We sell cookware to households and want to add a whistling kettle for the hob. It will be used several times a day, often by someone who leaves the kitchen while it heats.

1. We need 100,000 a year.
2. It boils 1.7 litres at one filling, without driving water out of the spout.
3. It works on gas, electric and induction hobs of up to 2 kW, on a 180 mm cooking zone. It stands without rocking, hot or cold.
4. It whistles clearly on a hob set to 1 kW, loud enough to be heard in the next room. Steam must always have a way out, even if the kettle is forgotten.
5. One thumb moves the whistle clear of the spout, with no more than 10 N. It stays clear by itself during pouring and goes back just as easily. Its control bears a careless push of 15 N.
6. A bare hand can lift the kettle straight after boiling. There is at least 30 mm of free height below the grip for the fingers. The handle carries 27 N at the middle of the grip, and half as much again without bending for good.
7. The filling opening is at least 75 mm across, so that the inside can be wiped. The lid comes off with a pull of 10 to 25 N, and stays on when the kettle is tipped to 90 degrees.
8. With everything shut, it is at most 240 mm long and 230 mm high, to suit our shelves and cartons. Empty, it weighs less than 0.8 kg.
9. Whatever touches the water suits drinking water and household descaler. The body is red, and keeps its colour in use.

**Design reasoning**

**What the kettle has to hold, lift and let out**

The empty kettle should come to about 0.7 kg. With 1.7 litres it weighs 2.4 kg, or 24 N, so the brief's 27 N covers overfilling to 2 litres. Half as much again makes 40 N, which sizes the handle.

Steam sets the other load. At 1 kW the water gives off 1,000 / 2,257,000 = 0.44 g of steam a second. All of it should pass the whistle, which then can't be closed, because it is also the vent.

**A hand over the lid, held from behind**

A handle behind the body would break the length limit. The spout and its cap reach 122 mm forward of the axis and the base 94 mm back. Another 30 mm for fingers and 18 mm of grip make 264 mm, against 240. It would also load the wrist. The grip therefore goes over the lid, above the centre of mass.

A hoop with a front leg would be stiffer, but that leg would stand between the lid and the spout, where the thumb works. Both legs go to the rear, and the handle becomes a cantilever. Its worst section is the back of the bend, 90 mm behind the load: 40 N x 90 mm / 2 rods = 1,800 N mm each. In 5 mm rod that gives 147 MPa, against a yield of 230 MPa for soft 304 stainless steel when cold, and about 157 at 100 °C. In 4 mm rod it would be 286 MPa.

One rod, bent double, makes both legs. Its closed end lies on a hollow foot of 1 mm sheet, whose rim follows the dome. The foot spreads the load along about 118 mm of weld, because the body is only 0.6 mm thick.

**A body that is closed last**

The shell is one deep drawing in 0.6 mm 304: a dome of 91 mm radius on a wall that opens downward by 2 degrees, so that it leaves the punch. An 85 mm neck takes the lid. Its edge is curled outward, away from the hand that wipes the inside.

The spout's root starts 72 mm above the table, and 1.8 litres fit below it. A fill of 1.7 litres stands at about 68 mm when cold. Hot, it swells by 4% to 1.77 litres, which leaves about 1 mm for the boil.

304 doesn't heat on induction, so the base is magnetic 430, also 0.6 mm. Welding it on would put a 580 mm seam beside cured paint. A double seam, lined with food-grade compound, needs no heat, and lets the shell stay open below while the spout and foot are welded and the neck is curled. The sole is 0.85 mm hollow when cold and has three ring beads, 1.5 mm high, so that it doesn't bulge and rock when hot.

The spout enters from inside. Its 41 mm flange lies under a flat seat pressed in the dome, and is welded all round its edge. A tube butted on the outside would leave the weld on show, with only a 0.6 mm edge to join.

**Two holes that sing and vent**

The whistle sits in a cap over the spout: an 8 mm hole in an inner disc and another in the cap, in line, 8.7 mm apart from face to face. At 1 kW the jet's Reynolds number is 4 x 0.00044 / (3.14 x 0.008 x 0.000012), about 5,800, which should be enough for a note, though a quieter one than 5 mm holes would give.

The vent sets their size. With a flow factor of 0.7, a 5 mm hole would need about 0.9 kPa at 1 kW, and the pair 2 x 0.9 x 2^2 = 7.2 kPa at 2 kW. That is 48 N over the lid's 92 mm seat, so the lid would ease up and leak steam below the hand on the grip. At 8 mm the pair needs 7.2 x (5/8)^4 = 1.1 kPa, which lifts the lid with 7 N.

**A cap that stays where the thumb leaves it**

Weight alone can't keep the cap shut. Cap and disc weigh about 13.5 g, which gives at most 4 N mm about the hinge. At 2 kW, 1.1 kPa on the 26.8 mm bore, 30.5 mm from the hinge, gives 19 N mm. A plain closing spring would hold it, but the thumb would have to fight it throughout the pour.

So the spring works over centre. It is a strut between the hinge bracket and a pin in the lever, 5 mm from the pivot. Shut, its thrust passes 4.6 mm to one side of the pivot. At about 51 degrees it crosses over, and then it drives the cap to a stop at 90 degrees. It closes the cap with an estimated 63 N mm.

Bracket and lever are folded from 1.5 mm 304 strip in progressive dies. The pivot is a shouldered 3 mm rivet. Its shoulder rests on the far ear, so setting the tail can't clamp the lever. The disc seats metal on metal on the spout's flat rim. The lever's leg stands 0.5 mm above the cap's flange, so the cap can find that seat before it is welded to the lever.

**A lid held by a spring, not by a tight fit**

A skirt that gripped the neck would depend on a few tenths of a millimetre in two drawn parts, and would be loose or stuck. Instead the 84.2 mm skirt has 0.4 mm of room all round, and a flat spring carries two catches that stand about 0.7 mm behind the neck's edge. Their 30 degree ramps pull the lid down and let it go again when pulled.

The lid rises 25 mm, which frees its 19 mm skirt, and leaves sideways under the grip. The knob then still has 11 mm above it.

**Cool surfaces and bought parts**

Grip and knob are sealed beech, routed and turned. The thumb pad is silicone, moulded on the lever. The round sheet parts are blanked and drawn, which suits 100,000 a year and asks for generous radii. Rod frame and cap spring come off CNC benders. The knob's ST4.2 x 16 screw, its sealing washer and three 2 x 14 coiled pins are bought.

**Order of assembly**

1. Weld the spout into the shell, and the bracket on the spout.
2. Weld the rod frame to its foot, and the foot to the shell.
3. Mask, paint and cure; curl the neck from below.
4. Seam on the base and test for leaks.
5. Mould the pad on the lever, add spring and pin, and rivet the lever in the bracket.
6. Crimp disc into cap, press the cap on the spout, and weld it to the lever.
7. Glue and pin the grip, after all hot work.
8. Crimp the lid together round its spring, screw on the knob and press the lid in.

**Check against the brief**

1. Volume: to be tested in the first production run; every process chosen suits the rate.
2. Filling: met for volume, with 1.8 litres below the spout; spitting is to be tested.
3. Hobs: the magnetic base and its 176 mm sole suit the zone. What a gas flame does to the seam and the paint is to be tested. Standing is met cold; hot, an estimated 0.36 mm of hollow remains, to be tested.
4. Whistle: loudness at 1 kW is to be tested, since 8 mm holes sound quieter than smaller ones. The vent is met, since neither hole can close. At 2 kW the steam lifts the lid with 7 N. That is too near the weakest pull of 8 N, and steam leaking round the rim could scald the hand on the grip, so the lid has to be tested at 2 kW with the spring that point 7 asks for.
5. Thumb: an estimated 4 N, to be tested. That is light, and a knock could open the cap, so a firmer spring has to be worked out, still within 10 N. Past dead centre the spring holds it open; the force that shuts it again has yet to be worked out and tested. A 15 N push at the pad's tip, with the cap on its open stop, puts about 117 MPa in the lever's neck and 147 MPa in its stop tooth, below the cold yield of 230. In steam the yield is only about 157, too near for an estimate, so the tooth has to be made wider; the bracket's spot welds are to be tested. The cap's landing on its stop may bed the lever in by half a degree and leave a gap of about 0.1 mm at the rim; a life test must show it.
6. Grip: finger room is met, with 36 mm over the knob and 57 mm over the lid. The rods carry 40 N cold; for a hot kettle the bow's temperature has to be measured and its yield checked. The welds and the shell under the foot are to be tested, as is the grip's temperature. A sideways push of about 29 N, with the body held fast, could bend soft rods, so a harder temper has to be settled before release.
7. Lid: the 85 mm opening is met. The pull is estimated at 11 to 19 N, but at the ends of tolerance and friction it could be 8 or 26 N, so this target is missed there. The lid spring must be softer and bent further out, so that small errors in size alter its pull less; its stress, its way into the neck and the pull at both ends have to be worked out anew. Even 8 N is about ten times the lid's weight; tipping is to be tested.
8. Size and mass: met, at 216 mm long, 204.5 mm high and about 0.7 kg.
9. Water and colour: stainless steel suits both water and descaler; the seam's compound, the knob washer's silicone lip and the paint are to be tested.

**Open points**

The model that follows still has the stiffer lid spring. This holds up release, as some lids would miss the brief. It also still has the light cap spring and the narrow stop tooth, and gives the rods no harder temper; these too must be settled before release.

Nor is there a release before the kettle is heard at 1 kW and the lid stays down at 2 kW.

design.py (build123d, millimetres) builds the pieces and their assembly, and ends with product, the parts list, where each made piece names the folder of its shop programs. Its other words: bodies: what moves as one, the first standing still; joins: how the copies of a body hold; joints: a tree, each at 0 in the pose drawn; holds_by: the pair that keeps a setting, or hand, or load; loose: taken away before the rest moves; stops: copies that meet at the end of a range; springs: their two ends; order: each copy with the way it comes from, and how far; show: about six seconds of the product at work; bends: pressed aside as the other moves; yearly: how many are made in a year; spec: the ratings, loads, sizes and flows of such a product.

FILE: design.py
"""Stovetop whistling kettle: 2.5 litres to the brim, filled to 1.7 litres so that the spout stays clear for the steam."""
from math import asin, atan, cos, degrees, radians, sin, sqrt, tan

from build123d import *


# Shell: a sphere on a drafted wall, with a ledge and a neck for the lid
DOME_R, DOME_Z, WALL_DRAFT, LEDGE_Z, SHOULDER_R = 91, 38.5, 2, 115, 5
SHELL_T, NECK_D, NECK_H, NECK_CURL, NECK_LIP = 0.6, 85, 7, 0.9, 0.5

# Base, double seamed to the shell: each sheet is hooked round the other's edge
SHELL_HOOK, BASE_HOOK, HOOK_ROOM = 1.6, 1.4, 0.1  # straight lengths
BASE_T, SOLE_D, SOLE_HOLLOW = 0.6, 176, 0.9  # for a 180 mm hob zone
BEADS, BEAD_W, BEAD_TOP, BEAD_H = (25, 45, 65), 10, 4, 1.5  # radii of the rings that keep the hot sole hollow

# Lid and knob
LID_D, LID_H, LID_R, LID_FLAT_D = 96, 13.5, 88, 18
LID_T, LID_LIP = 0.5, 1.5
SKIRT_T, SKIRT_D, SKIRT_H, SKIRT_TAPER, SKIRT_BORE, LID_LIFT = 0.4, 84.2, 19, 1.3, 74, 25
WINDOW_W, WINDOW_TOP, WINDOW_LOW = 6, -2.5, -16  # in the skirt, for the spring's catches
BAR_T, BAR_L, BAR_W, BAR_HOLE, BAR_R = 0.5, 88, 20, 10, 2  # lid spring
CATCH_W, CATCH_X, CATCH_Z, RAMP, LEAD_IN, LEAD_L, RELIEF = 5, 43.3, -8.1, 30, 32, 8, 1
CATCH_FREE = 6  # degrees that the free catches stand wider than drawn
KNOB_D, KNOB_H, KNOB_FOOT_D, KNOB_WIDEST, KNOB_EDGE, KNOB_FOOT_EDGE = 29, 21.5, 20, 14.5, 5.5, 1.5
SCREW_D, SCREW_L, SCREW_HEAD_D, SCREW_HEAD_H = 4.2, 16, 8, 3.4  # ST4.2 pan head
SCREW_HOLE, PILOT_D, PILOT_L = 4.5, 3, 16.5
WASHER_D, WASHER_BORE, WASHER_T = 7, 4.5, 1  # M4 bonded seal: its steel ring takes the clamp

# Spout, on a radius of the dome
SPOUT_RISE, SPOUT_D, SPOUT_L, COLLAR_D, COLLAR_H = 33.5, 28, 42.5, 36, 3.5
SPOUT_T, SEAT_R, SPOUT_HOLE, SPOUT_FLANGE_D = 0.6, 88.5, 36.6, 41  # flat seat, and the flange inside it
FLAT_DEPTH, FLAT_L, FLAT_RAMP = 0.8, 19, 3  # seat of the hinge bracket

# Whistle
CAP_D, CAP_H, CAP_DOME_D, BOSS_D, GROOVE_D, EYE_D, WHISTLE_D = 35, 8.5, 30.5, 19, 21.4, 11, 8
CAP_T, CAP_LIP, DISC_T, DISH_D, DISH_H = 0.8, 1, 0.5, 23, 1.5

# Hinge: from the pivot, x points to the kettle and z away from the spout
PIVOT_BACK, PIVOT_UP, OPEN = 7.5, 30.5, 90
STRIP_T, BEND_R = 1.5, 1.5
BRACKET_W, EAR_R, EAR_LEAN, FLOOR_FRONT = 17.5, 5.5, 4, -5
LUG_X, LUG_H, LUG_L, TOOTH_W, TOOTH_Z = 8, 3, 4.5, 3, 11  # open stop on the far side
LIP_W, LIP_H = 7, 5  # the spring's seat, behind the floor
LEVER_W, LEG_W, KNEE_Z, KNEE_ANGLE = 14, 12, 4, 26
LEG_LIFT = 0.5  # over the cap's rim, so that the cap finds its seat before it is welded
CHEEK_TOP, CHEEK_LOW = 3, -4.5
CRANK_R, CRANK_ANGLE, LOBE_R = 5, -6, 3
TANG_W, TANG_L, KEY_D, KEY_AT = 15, 18, 4, 10
WIRE_D, WIRE_R = 1, 2  # cap spring, and the radius of its loops and corners
COIL_D, COIL_Z, COIL_TURNS, COIL_PITCH, COIL_GAP = 5.5, -6, 3, 1.2, 0.2
SPRING_FREE = 20  # degrees that the free spring stands wider than drawn
RIVET_D, RIVET_HEAD_D, RIVET_HEAD_H = 3, 5, 1.4
TAIL_D, TAIL_HEAD_D, TAIL_HEAD_H, PIVOT_PLAY = 2.4, 3.8, 1, 0.2
PAD_W, PAD_L, PAD_T, PAD_WIDEST, PAD_EDGE, PAD_START = 22, 20.5, 5, 7, 2, 1

# Handle
FOOT_RISE, FOOT_L, FOOT_W, FOOT_H, FOOT_R, FOOT_DRAFT, FOOT_RIM = 40.5, 30, 27, 6, 6.5, 5, 2.4
FOOT_EDGE, FOOT_ROOT = 3, 0.6
FOOT_T = 1
ROD_D, ROD_GAP, ROD_Z, BOW_X, BOW_R, LEG_LEAN, HEEL_R, LOOP_END = 5, 17, 194, 90, 27, 28, 10, 14
GRIP_REAR, GRIP_TOP, GRIP_L, GRIP_W, GRIP_H, GRIP_EDGE, REAR_EDGE = 62, 204.5, 124, 32, 18.5, 4, 1.5
NOSE_H, NOSE_SLANT, NOSE_TAPER, CHIN_R, BELLY_R = 14, 7, 45, 8, 200
SOCKET_D, SOCKET_L, ROD_CHAMFER = 5.1, 50, 0.5  # the rods stop on the sockets' flat floors
PIN_D, PIN_L, PIN_HOLE_D, PIN_HOLE_L, PIN_IN = 2, 14, 2.4, 14.5, 40  # ISO 8750 coiled pins, in the grip from below

# Sizes and places that follow
SEAM_R = (SHELL_T + BASE_T) / 2
SEAM_Z = BASE_T / 2 + 2 * SEAM_R
WALL_TOP = Vector(0, DOME_Z) + Vector(DOME_R - SHELL_T / 2, 0).rotate(Axis.Z, WALL_DRAFT)
WALL_FOOT = Vector(WALL_TOP.X + (WALL_TOP.Y - SEAM_Z) * tan(radians(WALL_DRAFT)), SEAM_Z)
WEB_X = -(PIVOT_BACK + DISC_T + CAP_T + LEG_LIFT + STRIP_T)
WEB_W = LEVER_W - 2 * (STRIP_T + BEND_R)
FLOOR_W = BRACKET_W - 2 * (STRIP_T + BEND_R)
FLOOR_Z = SPOUT_D / 2 - FLAT_DEPTH - PIVOT_UP
MID_R = BEND_R + STRIP_T / 2
CRANK = Vector(CRANK_R, 0).rotate(Axis.Z, CRANK_ANGLE)
CORNER = Vector(EAR_LEAN + EAR_R, FLOOR_Z + STRIP_T + BEND_R)
THRUST = (CRANK - CORNER).normalized()
SPRING_BAR = CORNER - THRUST * (BEND_R - WIRE_D / 2)
BAR_Z = LID_T + SKIRT_T
RAMP_X = CATCH_X - (BAR_Z + BAR_T / 2 - CATCH_Z) * tan(radians(RAMP))
PINS = [Pos(GRIP_REAR - PIN_IN, side * ROD_GAP / 2, GRIP_TOP - GRIP_H) for side in (-1, 1)]

DOME = Pos(0, 0, DOME_Z)
SPOUT = DOME * Rot(0, SPOUT_RISE - 90, 0) * Pos(0, 0, SEAT_R)
MOUTH = SPOUT * Pos(0, 0, SPOUT_L)
HINGE = MOUTH * Pos(PIVOT_UP, 0, -PIVOT_BACK) * Rot(0, 90, 0)
KNEE = Axis((WEB_X - BEND_R, 0, KNEE_Z), (0, -1, 0))
TANG = Pos(KNEE.position) * Rot(0, -KNEE_ANGLE, 0) * Pos(MID_R, 0, 0) * Plane.YZ.location
FOOT = DOME * Rot(0, 90 - FOOT_RISE, 0) * Pos(0, 0, DOME_R)
LID = Pos(0, 0, LEDGE_Z)
GRIP = Pos(GRIP_REAR, 0, GRIP_TOP)
UNDER_LID = LID * Pos(0, 0, LID_H - LID_T - WASHER_T)
UP = (Align.CENTER, Align.CENTER, Align.MIN)
DOWN = (Align.CENTER, Align.CENTER, Align.MAX)


def rounded(corners, close=False):
    """A line through corners (x, y, radius)."""
    radii = [c[2] for c in (corners if close else corners[1:-1])]
    return Wire(FilletPolyline([c[:2] for c in corners], radius=radii, close=close).edges())


def symmetric(corners):
    """A face from the corners of its right half."""
    return Face(rounded(corners + [(-x, y, r) for x, y, r in reversed(corners)], close=True))


def band(line, t):
    """The section of sheet, t thick, about its middle line."""
    with BuildSketch() as section:
        for side in (Side.LEFT, Side.RIGHT):
            add(Face(line.offset_2d(t / 2, side=side)))
    return section.sketch


def round_wall(line, t):
    """A round pressing from the middle line of its sheet."""
    with BuildPart() as wall:
        with BuildSketch(Plane.XZ):
            add(band(line, t))
        revolve(axis=Axis.Z)
    return wall.part


def hemmed(line, radius, lip, angle, shut=180):
    """The line with its end rolled by angle; short of shut, the lip still stands open."""
    roll = JernArc(line @ 1, line % 1, radius, angle)
    tip = PolarLine(roll @ 1, lip + radius * radians(shut - abs(angle)), direction=roll % 1)
    return Wire([*line.edges(), roll.edge(), tip.edge()])


def shell_line(seam=180, curl=180):
    """From the seam's hook over the dome to the neck, whose edge is curled outward, away from the hand."""
    half = SHELL_T / 2
    ledge_z, curl_z, neck = LEDGE_Z - half, LEDGE_Z - NECK_H + half + NECK_CURL, NECK_D / 2 + half
    rise = degrees(asin((LEDGE_Z - DOME_Z - SHOULDER_R) / (DOME_R - SHOULDER_R)))
    dome = CenterArc((0, DOME_Z), DOME_R - half, WALL_DRAFT, rise - WALL_DRAFT)
    shoulder = JernArc(dome @ 1, dome % 1, SHOULDER_R - half, 90 - rise)
    wall = hemmed(Line(WALL_TOP, WALL_FOOT), SEAM_R, SHELL_HOOK, seam)
    ledge = rounded([((shoulder @ 1).X, ledge_z, 0), (neck, ledge_z, 2.5 * SHELL_T), (neck, curl_z, 0)])
    return Wire([*wall.edges(), dome.edge(), shoulder.edge(), *hemmed(ledge, NECK_CURL, NECK_LIP, curl).edges()])


def make_shell(seam=180, curl=180):
    dome, seat = round_wall(shell_line(seam, curl), SHELL_T), sqrt(DOME_R**2 - SEAT_R**2)
    with BuildPart() as shell:
        add(dome)
        with Locations(SPOUT):
            Cone(seat + 1, seat - 1, SHELL_T, align=DOWN)
            Hole(SPOUT_HOLE / 2, depth=2 * SHELL_T)
        split(bisect_by=Plane(SPOUT), keep=Keep.BOTTOM)
    return shell.part


def floor_line(rim=0):
    """The hollow sole with its beads, out to the seam and by rim beyond."""
    def at(r, lift=0, radius=3):
        return r, BASE_T / 2 + SOLE_HOLLOW * (1 - (2 * r / SOLE_D) ** 2) + lift, radius

    beads = [c for r in BEADS for c in (at(r - BEAD_W / 2), at(r - BEAD_TOP / 2, BEAD_H), at(r + BEAD_TOP / 2, BEAD_H), at(r + BEAD_W / 2))]
    return rounded([(0, beads[0][1], 0), *beads, at(SOLE_D / 2, radius=50), (WALL_FOOT.X + SEAM_R + rim, BASE_T / 2, 0)])


def make_base():
    """Its rim passes under the shell's hook, up outside it, over its edge, and down between hook and wall."""
    rim = hemmed(floor_line(), 2 * SEAM_R, SHELL_HOOK + HOOK_ROOM, 90 + WALL_DRAFT, shut=90 + WALL_DRAFT)
    return round_wall(hemmed(rim, SEAM_R, BASE_HOOK, 180), BASE_T)


def spout_line():
    """The tube, the collar that stands out through the shell's hole, and the flange that lies under its flat seat."""
    half = SPOUT_T / 2
    r, collar, top, inside = SPOUT_D / 2 - half, COLLAR_D / 2 - half, COLLAR_H - half, -SHELL_T - half
    return rounded([(r, SPOUT_L, 0), (r, top, 1.5), (collar, top, 1.5), (collar, inside, SPOUT_T), (SPOUT_FLANGE_D / 2, inside, 0)])


def beyond_flat(inset, end=SPOUT_L):
    """What lies outside the flat on top of the spout, from its ramp to end."""
    x, z = SPOUT_D / 2 - FLAT_DEPTH - inset, SPOUT_L - FLAT_L
    with BuildPart() as wedge:
        with BuildSketch(Plane.XZ):
            Polygon((x, end), (x, z), (x + 2 * FLAT_DEPTH, z - 2 * FLAT_RAMP), (x + 2 * FLAT_DEPTH, end), align=None)
        extrude(amount=SPOUT_D / 2, both=True)
    return wedge.part


def make_spout():
    wall, inner, outer = round_wall(spout_line(), SPOUT_T), beyond_flat(SPOUT_T), beyond_flat(0)
    with BuildPart() as spout:
        Cylinder(SPOUT_D / 2, SPOUT_L, align=UP)
        add(inner, mode=Mode.INTERSECT)
        add(wall)
        add(outer, mode=Mode.SUBTRACT)
    return spout.part


def cap_line(crimp=180):
    half, roll = CAP_T / 2, (CAP_T + DISC_T) / 2
    dome, boss, groove = CAP_DOME_D / 2 - half, BOSS_D / 2 - half, GROOVE_D / 2 + half
    top, rim = CAP_H - half, DISC_T + half
    face = rounded([(WHISTLE_D / 2, top, 0), (EYE_D / 2, top, 1), (EYE_D / 2 + 1, top - 0.7, 1),  # eye
                    (boss - 0.2, top - 1.2, 1), (boss, top - 4.2, 0.8), (groove, top - 4.2, 0.8), (groove + 0.2, top - 2.3, 0.8),  # boss and groove
                    (dome, top - 2.7, 2.6), (dome, rim, 0.8), (CAP_D / 2 - half - roll, rim, 0)])
    return hemmed(face, roll, CAP_LIP, -crimp)


def make_cap(crimp=180):
    return round_wall(cap_line(crimp), CAP_T)


def disc_line():
    """The inner whistle plate: its flat ring seats on the spout's rim."""
    z, r = DISC_T / 2, DISH_D / 2
    return rounded([(WHISTLE_D / 2, z - DISH_H, 0), (r - 2 * DISH_H, z - DISH_H, 1.5), (r, z, 1.5), (CAP_D / 2 - CAP_T - DISC_T / 2, z, 0)])


def make_whistle_disc():
    return round_wall(disc_line(), DISC_T)


def channel(width, height):
    """The section of a U folded from strip, standing on the origin."""
    y, z = (width - STRIP_T) / 2, STRIP_T / 2
    return band(rounded([(-y, height, 0), (-y, z, MID_R), (y, z, MID_R), (y, height, 0)]), STRIP_T)


def ear_outline():
    front, rear, root = EAR_LEAN - EAR_R, EAR_LEAN + EAR_R, FLOOR_Z + STRIP_T + BEND_R
    with BuildSketch() as ear:
        Circle(EAR_R)
        Polygon((EAR_R, 0), (-EAR_R, 0), (front, root), (front, FLOOR_Z), (rear, FLOOR_Z), (rear, root), align=None)
    return ear.sketch


def make_hinge_bracket():
    section, ear = channel(BRACKET_W, PIVOT_UP), ear_outline()
    x, y, z = LUG_X + MID_R, (BRACKET_W - STRIP_T) / 2, FLOOR_Z + STRIP_T / 2
    lug = band(rounded([(0, y, 0), (x, y, MID_R), (x, y - LUG_L, 0)]), STRIP_T)
    floor = band(rounded([(0, z, 0), (CORNER.X + MID_R, z, MID_R), (CORNER.X + MID_R, FLOOR_Z + LIP_H, 0)]), STRIP_T)
    with BuildPart() as bracket:
        with BuildSketch(Plane.YZ.shift_origin((0, 0, FLOOR_Z))):
            add(section)
        extrude(amount=2 * EAR_R, both=True)
        with BuildSketch(Plane.XZ):
            add(ear)
        extrude(amount=BRACKET_W, both=True, mode=Mode.INTERSECT)
        with BuildSketch():
            add(lug)
        extrude(amount=-LUG_H)
        with BuildSketch(Plane.XZ):
            add(floor)
        extrude(amount=LIP_W / 2, both=True)
        with Locations((0, 0, FLOOR_Z)):
            Box(-2 * FLOOR_FRONT, FLOOR_W, STRIP_T, align=UP)
        for side, d in ((1, RIVET_D), (-1, TAIL_D)):
            with BuildSketch(Plane.XZ):
                Circle((d + PIVOT_PLAY) / 2)
            extrude(amount=side * BRACKET_W, mode=Mode.SUBTRACT)
    return bracket.part


def cheek_outline():
    """A cheek, with the lobe behind the pivot that carries the toggle pin."""
    root, rear = WEB_X + STRIP_T + BEND_R + 1, CRANK.X + LOBE_R
    return Face(rounded([(WEB_X, CHEEK_TOP, 0), (WEB_X, CHEEK_LOW, 0), (rear, CHEEK_LOW, LOBE_R), (rear, CRANK.Y + 2, LOBE_R),
                         (0, -CHEEK_LOW, 4), (root, CHEEK_TOP, 1)], close=True))


def tooth_outline():
    """The heel that lands on the bracket's lug when the cap is open."""
    return Face(rounded([(0, CHEEK_TOP, 0), (0, TOOTH_Z, 0.8), (-TOOTH_W, TOOTH_Z, 1), (-TOOTH_W, CHEEK_TOP, 0)], close=True))


def leg_outline():
    """The lever's web, down to its hollow end, which lies against the cap's dome."""
    rim = CAP_D / 2 - PIVOT_UP
    web = symmetric([(WEB_W / 2, KNEE_Z, 0), (WEB_W / 2, CHEEK_LOW - 2, 4), (LEG_W / 2, CHEEK_LOW - 4.5, 4), (LEG_W / 2, rim - 6, 0)])
    return web - Pos(0, -PIVOT_UP) * Circle(CAP_DOME_D / 2)


def tang_outline():
    neck, wide = WEB_W / 2, TANG_W / 2
    return symmetric([(neck, 0, 0), (neck, 3, 1), (wide, 6, 4), (wide, TANG_L - 6, 8), (3, TANG_L, 3)])


def make_lever():
    section, cheek, tooth, leg, tang = channel(LEVER_W, PIVOT_UP), cheek_outline(), tooth_outline(), leg_outline(), tang_outline()
    with BuildPart() as lever:
        with BuildSketch(Plane((WEB_X, 0, 0), x_dir=(0, -1, 0))):
            add(section)
        extrude(amount=2 * CRANK_R, both=True)
        with BuildSketch(Plane.XZ):
            add(cheek)
            Circle((RIVET_D + PIVOT_PLAY) / 2, mode=Mode.SUBTRACT)
            with Locations(CRANK):
                Circle(PIN_D / 2, mode=Mode.SUBTRACT)
        extrude(amount=LEVER_W, both=True, mode=Mode.INTERSECT)
        with BuildSketch(Plane.XZ.offset(-LEVER_W / 2)):
            add(tooth)
        extrude(amount=STRIP_T)
        with BuildSketch(Plane.YZ.offset(WEB_X)):
            add(leg)
        extrude(amount=STRIP_T)
        with BuildSketch(Plane((WEB_X + STRIP_T / 2, 0, KNEE_Z))):
            Rectangle(STRIP_T, WEB_W)
        revolve(axis=KNEE, revolution_arc=KNEE_ANGLE)
        with BuildSketch(Plane(TANG).offset(-STRIP_T / 2)):
            add(tang)
            with Locations((0, KEY_AT)):
                Circle(KEY_D / 2, mode=Mode.SUBTRACT)
        extrude(amount=STRIP_T)
    return lever.part


def pad_body():
    with BuildPart() as pad:
        with BuildSketch():
            with Locations((0, PAD_START + PAD_WIDEST)):
                Ellipse(PAD_W / 2, PAD_L - PAD_WIDEST)
        extrude(amount=PAD_T / 2, both=True)
        fillet(pad.edges().filter_by(GeomType.ELLIPSE), PAD_EDGE)
        split(bisect_by=Plane.XZ.offset(-PAD_START), keep=Keep.BOTTOM)
    return pad.part


def make_thumb_pad():
    """Moulded round the lever's tang, and keyed through its hole."""
    body, tang = pad_body(), tang_outline()
    with BuildPart() as pad:
        add(body)
        with BuildSketch(Plane.XY.offset(-STRIP_T / 2)):
            add(tang)
            with Locations((0, KEY_AT)):
                Circle(KEY_D / 2, mode=Mode.SUBTRACT)
        extrude(amount=STRIP_T, mode=Mode.SUBTRACT)
    return pad.part


def spring_legs():
    """The spring from the side: its upper leg from loop to coil, its lower leg from coil to cross bar, and the degrees of coil between them."""
    def leg(start, end, offset):
        way = (end - start).normalized().rotate(Axis.Z, -degrees(asin(offset / (end - start).length)))
        return way, way.rotate(Axis.Z, 90)

    loop, coil, r = CRANK + THRUST * (WIRE_R - (WIRE_D + PIN_D) / 2), Vector(0, COIL_Z), COIL_D / 2
    (way_in, left_in), (way_out, left_out) = leg(loop, coil, r + WIRE_R), leg(coil, SPRING_BAR, -r)
    upper, lower = Line(loop + left_in * WIRE_R, coil - left_in * r), Line(coil - left_out * r, SPRING_BAR - way_out * WIRE_R)
    return upper, lower, 360 * COIL_TURNS + way_in.get_angle(way_out)


def wind(start, way, radius, angle):
    """A coil that leaves start along way, turns left and rises along z."""
    out = way.rotate(Axis.Z, -90)
    return Plane(start - out * radius, x_dir=out) * Helix(COIL_PITCH, COIL_PITCH * angle / 360, radius)


def spring_path():
    """The wire from loop to loop, through both coils and the cross bar."""
    upper, lower, wound = spring_legs()
    upper = Pos(0, 0, (WIRE_D + COIL_GAP) / 2) * upper
    loop, coil = wind(upper @ 0, -(upper % 0), WIRE_R, 360), wind(upper @ 1, upper % 1, COIL_D / 2, wound)
    across = Vector(0, 0, (coil @ 1).Z)
    bar = FilletPolyline(lower @ 0 + across, SPRING_BAR + across, SPRING_BAR - across, lower @ 0 - across, radius=WIRE_R)
    return Wire([*bar.edges(), *(e for line in (loop, upper, coil) for e in (line.edge(), line.edge().mirror(Plane.XY)))])


def make_cap_spring():
    """A double torsion spring, drawn fitted: it thrusts the toggle pin away from the bracket's lip, and so over centre both ways."""
    path = spring_path()
    with BuildPart() as spring:
        with BuildSketch(Plane(path @ 0, z_dir=path % 0)):
            Circle(WIRE_D / 2)
        sweep(path=path, is_frenet=True)
    return spring.part


def rivet_crown():
    return TangentArc((0, RIVET_HEAD_H), (RIVET_HEAD_D / 2, 0.3), tangent=(1, 0))


def rivet_profile(tail):
    """Corners (r, z) from the head down the shouldered shank, ending in the given tail."""
    shoulder = STRIP_T - BRACKET_W
    return [(RIVET_HEAD_D / 2, 0), (RIVET_D / 2, 0), (RIVET_D / 2, shoulder), (TAIL_D / 2, shoulder), *tail]


def make_pivot_rivet(tail=None):
    end = -BRACKET_W - TAIL_HEAD_H
    tail = tail or [(TAIL_D / 2, -BRACKET_W), (TAIL_HEAD_D / 2, -BRACKET_W), (TAIL_HEAD_D / 2 - 0.4, end), (0, end)]
    head = rivet_crown()
    with BuildPart() as rivet:
        with BuildSketch(Plane.XZ):
            with BuildLine():
                add(head)
                Polyline(head @ 1, *rivet_profile(tail), head @ 0)
            make_face()
        revolve(axis=Axis.Z)
    return rivet.part


def lid_line(crimp=180):
    half, roll = LID_T / 2, (LID_T + SKIRT_T) / 2
    top, rim, r = LID_H - half, half + 2 * roll, LID_D / 2 - half - roll
    face = rounded([(SCREW_HOLE / 2, top, 0), (LID_FLAT_D / 2, top, 10), (0.3 * LID_D, top - 2, LID_R), (r - 0.6, rim, 1.2), (r, rim, 0)])
    return hemmed(face, roll, LID_LIP, -crimp)


def make_lid_top(crimp=180):
    return round_wall(lid_line(crimp), LID_T)

def skirt_line():
    """Close in the neck, and tapered below it, so that a tilted lid doesn't wedge."""
    half = SKIRT_T / 2
    r, top, low = SKIRT_D / 2 - half, LID_T + half, half - SKIRT_H
    return rounded([(SKIRT_BORE / 2, low, 0), (r - SKIRT_TAPER, low, 2.5), (r, 1 - NECK_H, 20), (r, top, 1.2), (LID_D / 2 - LID_T - half, top, 0)])


def window():
    return [(y, z, 1) for y, z in ((WINDOW_W / 2, WINDOW_TOP), (WINDOW_W / 2, WINDOW_LOW), (-WINDOW_W / 2, WINDOW_LOW), (-WINDOW_W / 2, WINDOW_TOP))]

def make_lid_skirt():
    wall, opening = round_wall(skirt_line(), SKIRT_T), Face(rounded(window(), close=True))
    with BuildPart() as skirt:
        add(wall)
        with BuildSketch(Plane.YZ):
            add(opening)
        extrude(amount=SKIRT_D, both=True, mode=Mode.SUBTRACT)
    return skirt.part


def bar_outline():
    """The lid spring's bar: a hole for the screwdriver, and forked ends that lie on the skirt's flange."""
    root = RAMP_X - BAR_R - RELIEF
    with BuildSketch() as bar:
        RectangleRounded(BAR_L, BAR_W, 1)
        with GridLocations(2 * root + BAR_L, 1, 2, 1):
            RectangleRounded(BAR_L, CATCH_W + 2 * RELIEF, RELIEF / 2, mode=Mode.SUBTRACT)
        Circle(BAR_HOLE / 2, mode=Mode.SUBTRACT)
    return bar.sketch


def make_lid_spring():
    """Drawn fitted. Each catch stands out of the skirt; its ramp presses under the neck's curl and pulls the lid down."""
    z, tip = BAR_Z + BAR_T / 2, Vector(CATCH_X, CATCH_Z) + Vector(0, -LEAD_L).rotate(Axis.Z, -LEAD_IN)
    r, bar = BAR_R + BAR_T / 2, bar_outline()
    catch = band(rounded([(BAR_HOLE, z, 0), (RAMP_X, z, r), (CATCH_X, CATCH_Z, r), (tip.X, tip.Y, 0)]), BAR_T)
    with BuildPart() as spring:
        with BuildSketch(Plane.XY.offset(BAR_Z)):
            add(bar)
        extrude(amount=BAR_T)
        with BuildSketch(Plane.XZ):
            add(catch)
            mirror(about=Plane.YZ)
        extrude(amount=CATCH_W / 2, both=True)
    return spring.part


def knob_section():
    waist = (KNOB_D / 2, KNOB_WIDEST)
    slope = 2 * degrees(atan((KNOB_H - KNOB_WIDEST - KNOB_EDGE) / (KNOB_D / 2 - KNOB_EDGE)))
    with BuildSketch() as section:
        with BuildLine():
            side = TangentArc(waist, (KNOB_FOOT_D / 2, 0), tangent=(0, -1))
            shoulder = JernArc(waist, (0, 1), KNOB_EDGE, 90 - slope)
            crown = TangentArc(shoulder @ 1, (0, KNOB_H), tangent=shoulder % 1)
            Polyline(crown @ 1, (0, 0), side @ 1)
        make_face()
        fillet(section.vertices().group_by(Axis.Y)[0].sort_by(Axis.X)[-1], KNOB_FOOT_EDGE)
    return section.sketch


def make_knob():
    section = knob_section()
    with BuildPart() as knob:
        with BuildSketch(Plane.XZ):
            add(section)
        revolve(axis=Axis.Z)
        Cylinder(PILOT_D / 2, PILOT_L, align=UP, mode=Mode.SUBTRACT)
    return knob.part


def make_knob_washer():
    with BuildPart() as washer:
        Cylinder(WASHER_D / 2, WASHER_T, align=UP)
        Hole(WASHER_BORE / 2)
    return washer.part


def make_knob_screw():
    with BuildPart() as screw:
        Cylinder(SCREW_HEAD_D / 2, SCREW_HEAD_H, align=UP)
        fillet(screw.edges().sort_by(Axis.Z)[-1], 1.4)
        Cylinder(SCREW_D / 2, SCREW_L, align=DOWN)
        chamfer(screw.edges().sort_by(Axis.Z)[0], 1.7)
    return screw.part


def foot_form(skin):
    """The dome with the foot's pad on it: its inside at skin 0, its outside at skin FOOT_T."""
    inset = FOOT_T - skin
    with BuildPart() as form:
        with BuildSketch(Plane.XY.offset(FOOT_H - inset)):
            RectangleRounded(FOOT_L - 2 * inset, FOOT_W - 2 * inset, FOOT_R - inset)
        extrude(amount=-2 * FOOT_H, taper=-FOOT_DRAFT)
        fillet(form.edges().group_by(Axis.Z)[-1], FOOT_EDGE - inset)
        with Locations((0, 0, -DOME_R)):
            Sphere(DOME_R + skin, rotation=(0, 90, 90))
        fillet(form.edges(Select.NEW), FOOT_ROOT + inset)
    return form.part


def make_handle_foot():
    outside, inside = foot_form(FOOT_T), foot_form(0)
    with BuildPart() as foot:
        with BuildSketch():
            RectangleRounded(FOOT_L + 2 * FOOT_RIM, FOOT_W + 2 * FOOT_RIM, FOOT_R + FOOT_RIM)
        extrude(amount=2 * FOOT_H, both=True)
        add(outside, mode=Mode.INTERSECT)
        add(inside, mode=Mode.SUBTRACT)
    return foot.part


def rod_path():
    """Out of the grip, round the bow, down the leg, along the foot, and back by a loop."""
    across, lean = Vector(0, ROD_GAP / 2, 0), radians(LEG_LEAN)
    seat = Plane(FOOT * Pos(0, 0, FOOT_H + ROD_D / 2))
    tip = Vector(GRIP_REAR - SOCKET_L, 0, ROD_Z)
    bow = Vector(BOW_X - BOW_R + BOW_R * tan(radians(45) + lean / 2), 0, ROD_Z)
    heel = Axis(bow, (-sin(lean), 0, -cos(lean))).intersect(seat)
    loop = seat.from_local_coords((LOOP_END - ROD_GAP / 2, 0, 0))
    leg = FilletPolyline([p - across for p in (tip, bow, heel, loop)], radius=(BOW_R, HEEL_R))
    turn = ThreePointArc(loop - across, seat.from_local_coords((LOOP_END, 0, 0)), loop + across)
    return Wire([*leg.edges(), turn.edge(), *mirror(leg, Plane.XZ).edges()])


def make_rod_frame():
    path = rod_path()
    with BuildPart() as frame:
        with BuildSketch(Plane(path @ 0, z_dir=path % 0)):
            Circle(ROD_D / 2)
        sweep(path=path)
        chamfer(frame.faces().filter_by(GeomType.PLANE).edges(), ROD_CHAMFER)
        with Locations(PINS):
            Cylinder(PIN_D / 2, PIN_L, align=UP, mode=Mode.SUBTRACT)
    return frame.part


def grip_line():
    """The grip from the side, from the top of its rear face round the nose."""
    return rounded([(0, 0, 0), (-GRIP_L - 2, 0, GRIP_EDGE + 0.1), (NOSE_SLANT - GRIP_L, -NOSE_H, CHIN_R),
                    (NOSE_TAPER - GRIP_L, -GRIP_H, BELLY_R), (0, -GRIP_H, 0)])


def make_grip():
    side = Face(grip_line().close())
    with BuildPart() as grip:
        with BuildSketch(Plane.XZ):
            add(side)
        extrude(amount=GRIP_W / 2, both=True)
        fillet([e for e in grip.faces().filter_by(Axis.Y).edges() if e.center().X < -1], GRIP_EDGE)
        fillet(grip.faces().sort_by(Axis.X)[-1].edges(), REAR_EDGE)
        with Locations(Plane.YZ), Locations((0, ROD_Z - GRIP_TOP)), GridLocations(ROD_GAP, 1, 2, 1):
            Hole(SOCKET_D / 2, depth=SOCKET_L)
        with Locations([GRIP.inverse() * pin for pin in PINS]):
            Cylinder(PIN_HOLE_D / 2, PIN_HOLE_L, align=UP, mode=Mode.SUBTRACT)
    return grip.part


def make_grip_pin():
    with BuildPart() as pin:
        Cylinder(PIN_D / 2, PIN_L, align=UP)
        chamfer(pin.edges().filter_by(GeomType.CIRCLE), 0.2)
    return pin.part


def make_toggle_pin():
    return make_grip_pin()


if __name__ == "__main__":
    assembly = Compound(children=[
        Location() * make_shell(),  # Shell-1
        Location() * make_base(),  # Base-1
        SPOUT * make_spout(),  # Spout-1
        MOUTH * make_cap(),  # Cap-1
        MOUTH * make_whistle_disc(),  # Whistle disc-1
        HINGE * make_hinge_bracket(),  # Hinge bracket-1
        HINGE * make_lever(),  # Lever-1
        HINGE * TANG * make_thumb_pad(),  # Thumb pad-1
        HINGE * Rot(90, 0, 0) * make_cap_spring(),  # Cap spring-1
        HINGE * Pos(CRANK.X, PIN_L / 2, CRANK.Y) * Rot(90, 0, 0) * make_toggle_pin(),  # Toggle pin-1
        HINGE * Pos(0, -BRACKET_W / 2, 0) * Rot(90, 0, 0) * make_pivot_rivet(),  # Pivot rivet-1
        LID * make_lid_top(),  # Lid top-1
        LID * make_lid_skirt(),  # Lid skirt-1
        LID * make_lid_spring(),  # Lid spring-1
        LID * Pos(0, 0, LID_H) * make_knob(),  # Knob-1
        UNDER_LID * make_knob_washer(),  # Knob washer-1
        UNDER_LID * Rot(180, 0, 0) * make_knob_screw(),  # Knob screw-1
        FOOT * make_handle_foot(),  # Handle foot-1
        Location() * make_rod_frame(),  # Rod frame-1
        GRIP * make_grip(),  # Grip-1
        *[place * make_grip_pin() for place in PINS],  # Grip pin
    ])


def point(place, x=0, y=0, z=0):
    return list((place * Pos(x, y, z)).position)


def made(name, material="stainless steel 304", finish="polished stainless steel", **words):
    return {name: {"folder": name.lower().replace(" ", "_"), "material": material, "finish": finish, **words}}


ALONG_SPOUT, OVER_SPOUT, OFF_FOOT = (list(Plane(place).z_dir) for place in (SPOUT, HINGE, FOOT))
HEADSPACE = point(LID, z=-8)
COILED_PIN = {"bought": "coiled spring pin ISO 8750 2 x 14", "material": "stainless spring steel 301", "finish": "stainless steel", "grams": 0.3}

product = {
    "name": "Whistling kettle",
    "yearly": 100000,
    "pieces": {
        **made("Shell", finish="#d2202c paint", inside="stainless steel", set=True),  # heat-resistant paint
        **made("Base", "stainless steel 430", set=True),
        **made("Spout"),
        **made("Cap", set=True),
        **made("Whistle disc"),
        **made("Hinge bracket"),
        **made("Lever"),
        **made("Thumb pad", "silicone", "#ebbd7d plastic"),
        **made("Cap spring", "stainless spring steel 301", "stainless steel", flexible=True),
        **made("Pivot rivet", set=True),
        **made("Lid top", set=True),
        **made("Lid skirt"),
        **made("Lid spring", "stainless spring steel 301", flexible=True),
        **made("Knob", "beech", "beech"),
        **made("Handle foot"),
        **made("Rod frame"),
        **made("Grip", "beech", "beech"),
        "Knob washer": {"bought": "bonded seal M4, 4.5 x 7 x 1, steel ring with a silicone lip", "material": "stainless steel 316",
                        "finish": "stainless steel", "grams": 0.2},
        "Grip pin": COILED_PIN,
        "Toggle pin": COILED_PIN,
        "Knob screw": {"bought": "TAPPING 4.2x16", "material": "stainless steel 304", "finish": "stainless steel"},
    },
    "bodies": {
        "kettle": [],
        "cap": ["Cap-1", "Whistle disc-1", "Lever-1", "Thumb pad-1", "Toggle pin-1"],
        "lid": ["Lid top-1", "Lid skirt-1", "Lid spring-1", "Knob-1", "Knob washer-1", "Knob screw-1"],
    },
    "joins": [
        ["Base-1", "Shell-1", "crimp"],  # double seam, lined with food-grade sealing compound
        ["Spout-1", "Shell-1", "weld"],  # laser, from inside, all round the flange's edge; a jig turns the flat to the top
        ["Hinge bracket-1", "Spout-1", "weld"],  # two spots through the floor, on the spout's flat
        ["Toggle pin-1", "Lever-1", "press"],
        ["Pivot rivet-1", "Hinge bracket-1", "stake"],
        ["Cap-1", "Whistle disc-1", "crimp"],
        ["Lever-1", "Cap-1", "weld"],  # laser, in place: a jig holds the riveted lever shut and presses the disc flat on the spout
        ["Thumb pad-1", "Lever-1", "overmould"],
        ["Lid top-1", "Lid skirt-1", "crimp"],
        ["Handle foot-1", "Shell-1", "weld"],  # laser, unbroken round the rim, so that no water gets under it
        ["Rod frame-1", "Handle foot-1", "weld"],  # TIG, under both legs and the loop
        ["Grip-1", "Rod frame-1", "glue"],  # heat-resistant epoxy
        *[[f"Grip pin-{n}", "Rod frame-1", "press"] for n in (1, 2)],  # epoxy fills their play in the wood
    ],
    "joints": [
        {"name": "cap", "type": "hinge", "on": "kettle", "moves": "cap", "at": point(HINGE), "axis": [0, 1, 0], "range": [0, OPEN],
         "holds_by": ["Cap spring-1", "Toggle pin-1"]},
        {"name": "lid", "type": "slide", "on": "kettle", "moves": "lid", "at": point(LID), "axis": [0, 0, 1], "range": [0, LID_LIFT],
         "loose": True, "holds_by": ["Lid spring-1", "Shell-1"]},  # from there it leaves sideways, under the grip
    ],
    "stops": [
        {"joint": "cap", "at": 0, "between": ["Whistle disc-1", "Spout-1"]},
        {"joint": "cap", "at": OPEN, "between": ["Lever-1", "Hinge bracket-1"]},
        {"joint": "lid", "at": 0, "between": ["Lid top-1", "Shell-1"]},
    ],
    "bends": [["Lid spring-1", "Shell-1"]],
    "springs": [{"copy": "Cap spring-1", "from": ["kettle", point(HINGE, SPRING_BAR.X, 0, SPRING_BAR.Y)], "to": ["cap", point(HINGE, CRANK.X, 0, CRANK.Y)]}],
    "spec": {
        "grams": 700,
        "celsius": [5, 100],
        "loads": [{"on": "Grip-1", "newtons": 27, "way": [0, 0, 1], "at": [0, 0, ROD_Z]},  # overfilled with 2 litres
                  {"joint": "cap", "newtons": 15},
                  {"in": "Shell-1", "bar": 0.02}],
        "flows": [{"of": "water", "bar": 0.02, "in": point(DOME), "out": point(MOUTH, z=-SPOUT_D / 2), "bore": 26},  # up to the cap, which is opened to pour
                  {"of": "steam", "bar": 0.02, "in": HEADSPACE, "out": point(MOUTH, z=CAP_H / 2), "bore": 6}],
    },
    "order": [
        {"put": ["Shell-1"]},
        {"put": ["Spout-1"], "path": [[-50 * v for v in ALONG_SPOUT], [0, 0, -110]]},
        {"put": ["Hinge bracket-1"], "from": OVER_SPOUT, "travel": 20},
        {"group": "handle", "steps": [{"put": ["Handle foot-1"]}, {"put": ["Rod frame-1"], "from": OFF_FOOT, "travel": 20}]},
        {"put": ["@handle"], "from": OFF_FOOT, "travel": 30},  # then mask and paint, and curl the neck from below
        {"put": ["Base-1"], "from": [0, 0, -1], "travel": 20},  # the last wet joint: the leak test follows
        {"group": "lever", "steps": [
            {"put": ["Lever-1"]},
            {"put": ["Thumb pad-1"], "from": list(Plane(HINGE * TANG).y_dir), "travel": 30},  # moulded on the bare lever
            {"put": ["Cap spring-1"], "from": [-v for v in OVER_SPOUT], "travel": 25},
            {"put": ["Toggle pin-1"], "from": [0, -1, 0], "travel": 20}]},
        {"put": ["@lever"], "from": ALONG_SPOUT, "travel": 30},
        {"put": ["Pivot rivet-1"], "from": [0, -1, 0], "travel": 25},
        {"group": "whistle", "steps": [{"put": ["Whistle disc-1"]}, {"put": ["Cap-1"], "from": ALONG_SPOUT, "travel": 20}]},
        {"put": ["@whistle"], "path": [[0.4 * v for v in ALONG_SPOUT], [-2.6 * v for v in OVER_SPOUT], [20 * v for v in ALONG_SPOUT]]},
        {"put": ["Grip-1"], "from": [-1, 0, 0], "travel": 60},
        {"put": ["Grip pin-1", "Grip pin-2"], "from": [0, 0, -1], "travel": 20},
        {"group": "lid", "steps": [
            {"put": ["Lid skirt-1"]},
            {"put": ["Lid spring-1"], "from": [0, 0, 1], "travel": 20},  # its catches spring out into the windows
            {"put": ["Lid top-1"], "from": [0, 0, 1], "travel": 20},
            {"put": ["Knob-1"], "from": [0, 0, 1], "travel": 20},
            {"put": ["Knob washer-1"], "from": [0, 0, -1], "travel": 30},
            {"put": ["Knob screw-1"], "from": [0, 0, -1], "travel": 45}]},
        {"put": ["@lid"], "path": [[0, 0, LID_LIFT], [0, -120, 0]]},
    ],
    "show": [
        {"move": {"lid": LID_LIFT}, "seconds": 1.2},
        {"move": {"lid": 0}, "seconds": 1.2},
        {"move": {"cap": OPEN}, "seconds": 1.5},
        {"move": {"cap": OPEN}, "seconds": 0.8},
        {"move": {"cap": 0}, "seconds": 1.2},
    ],
}
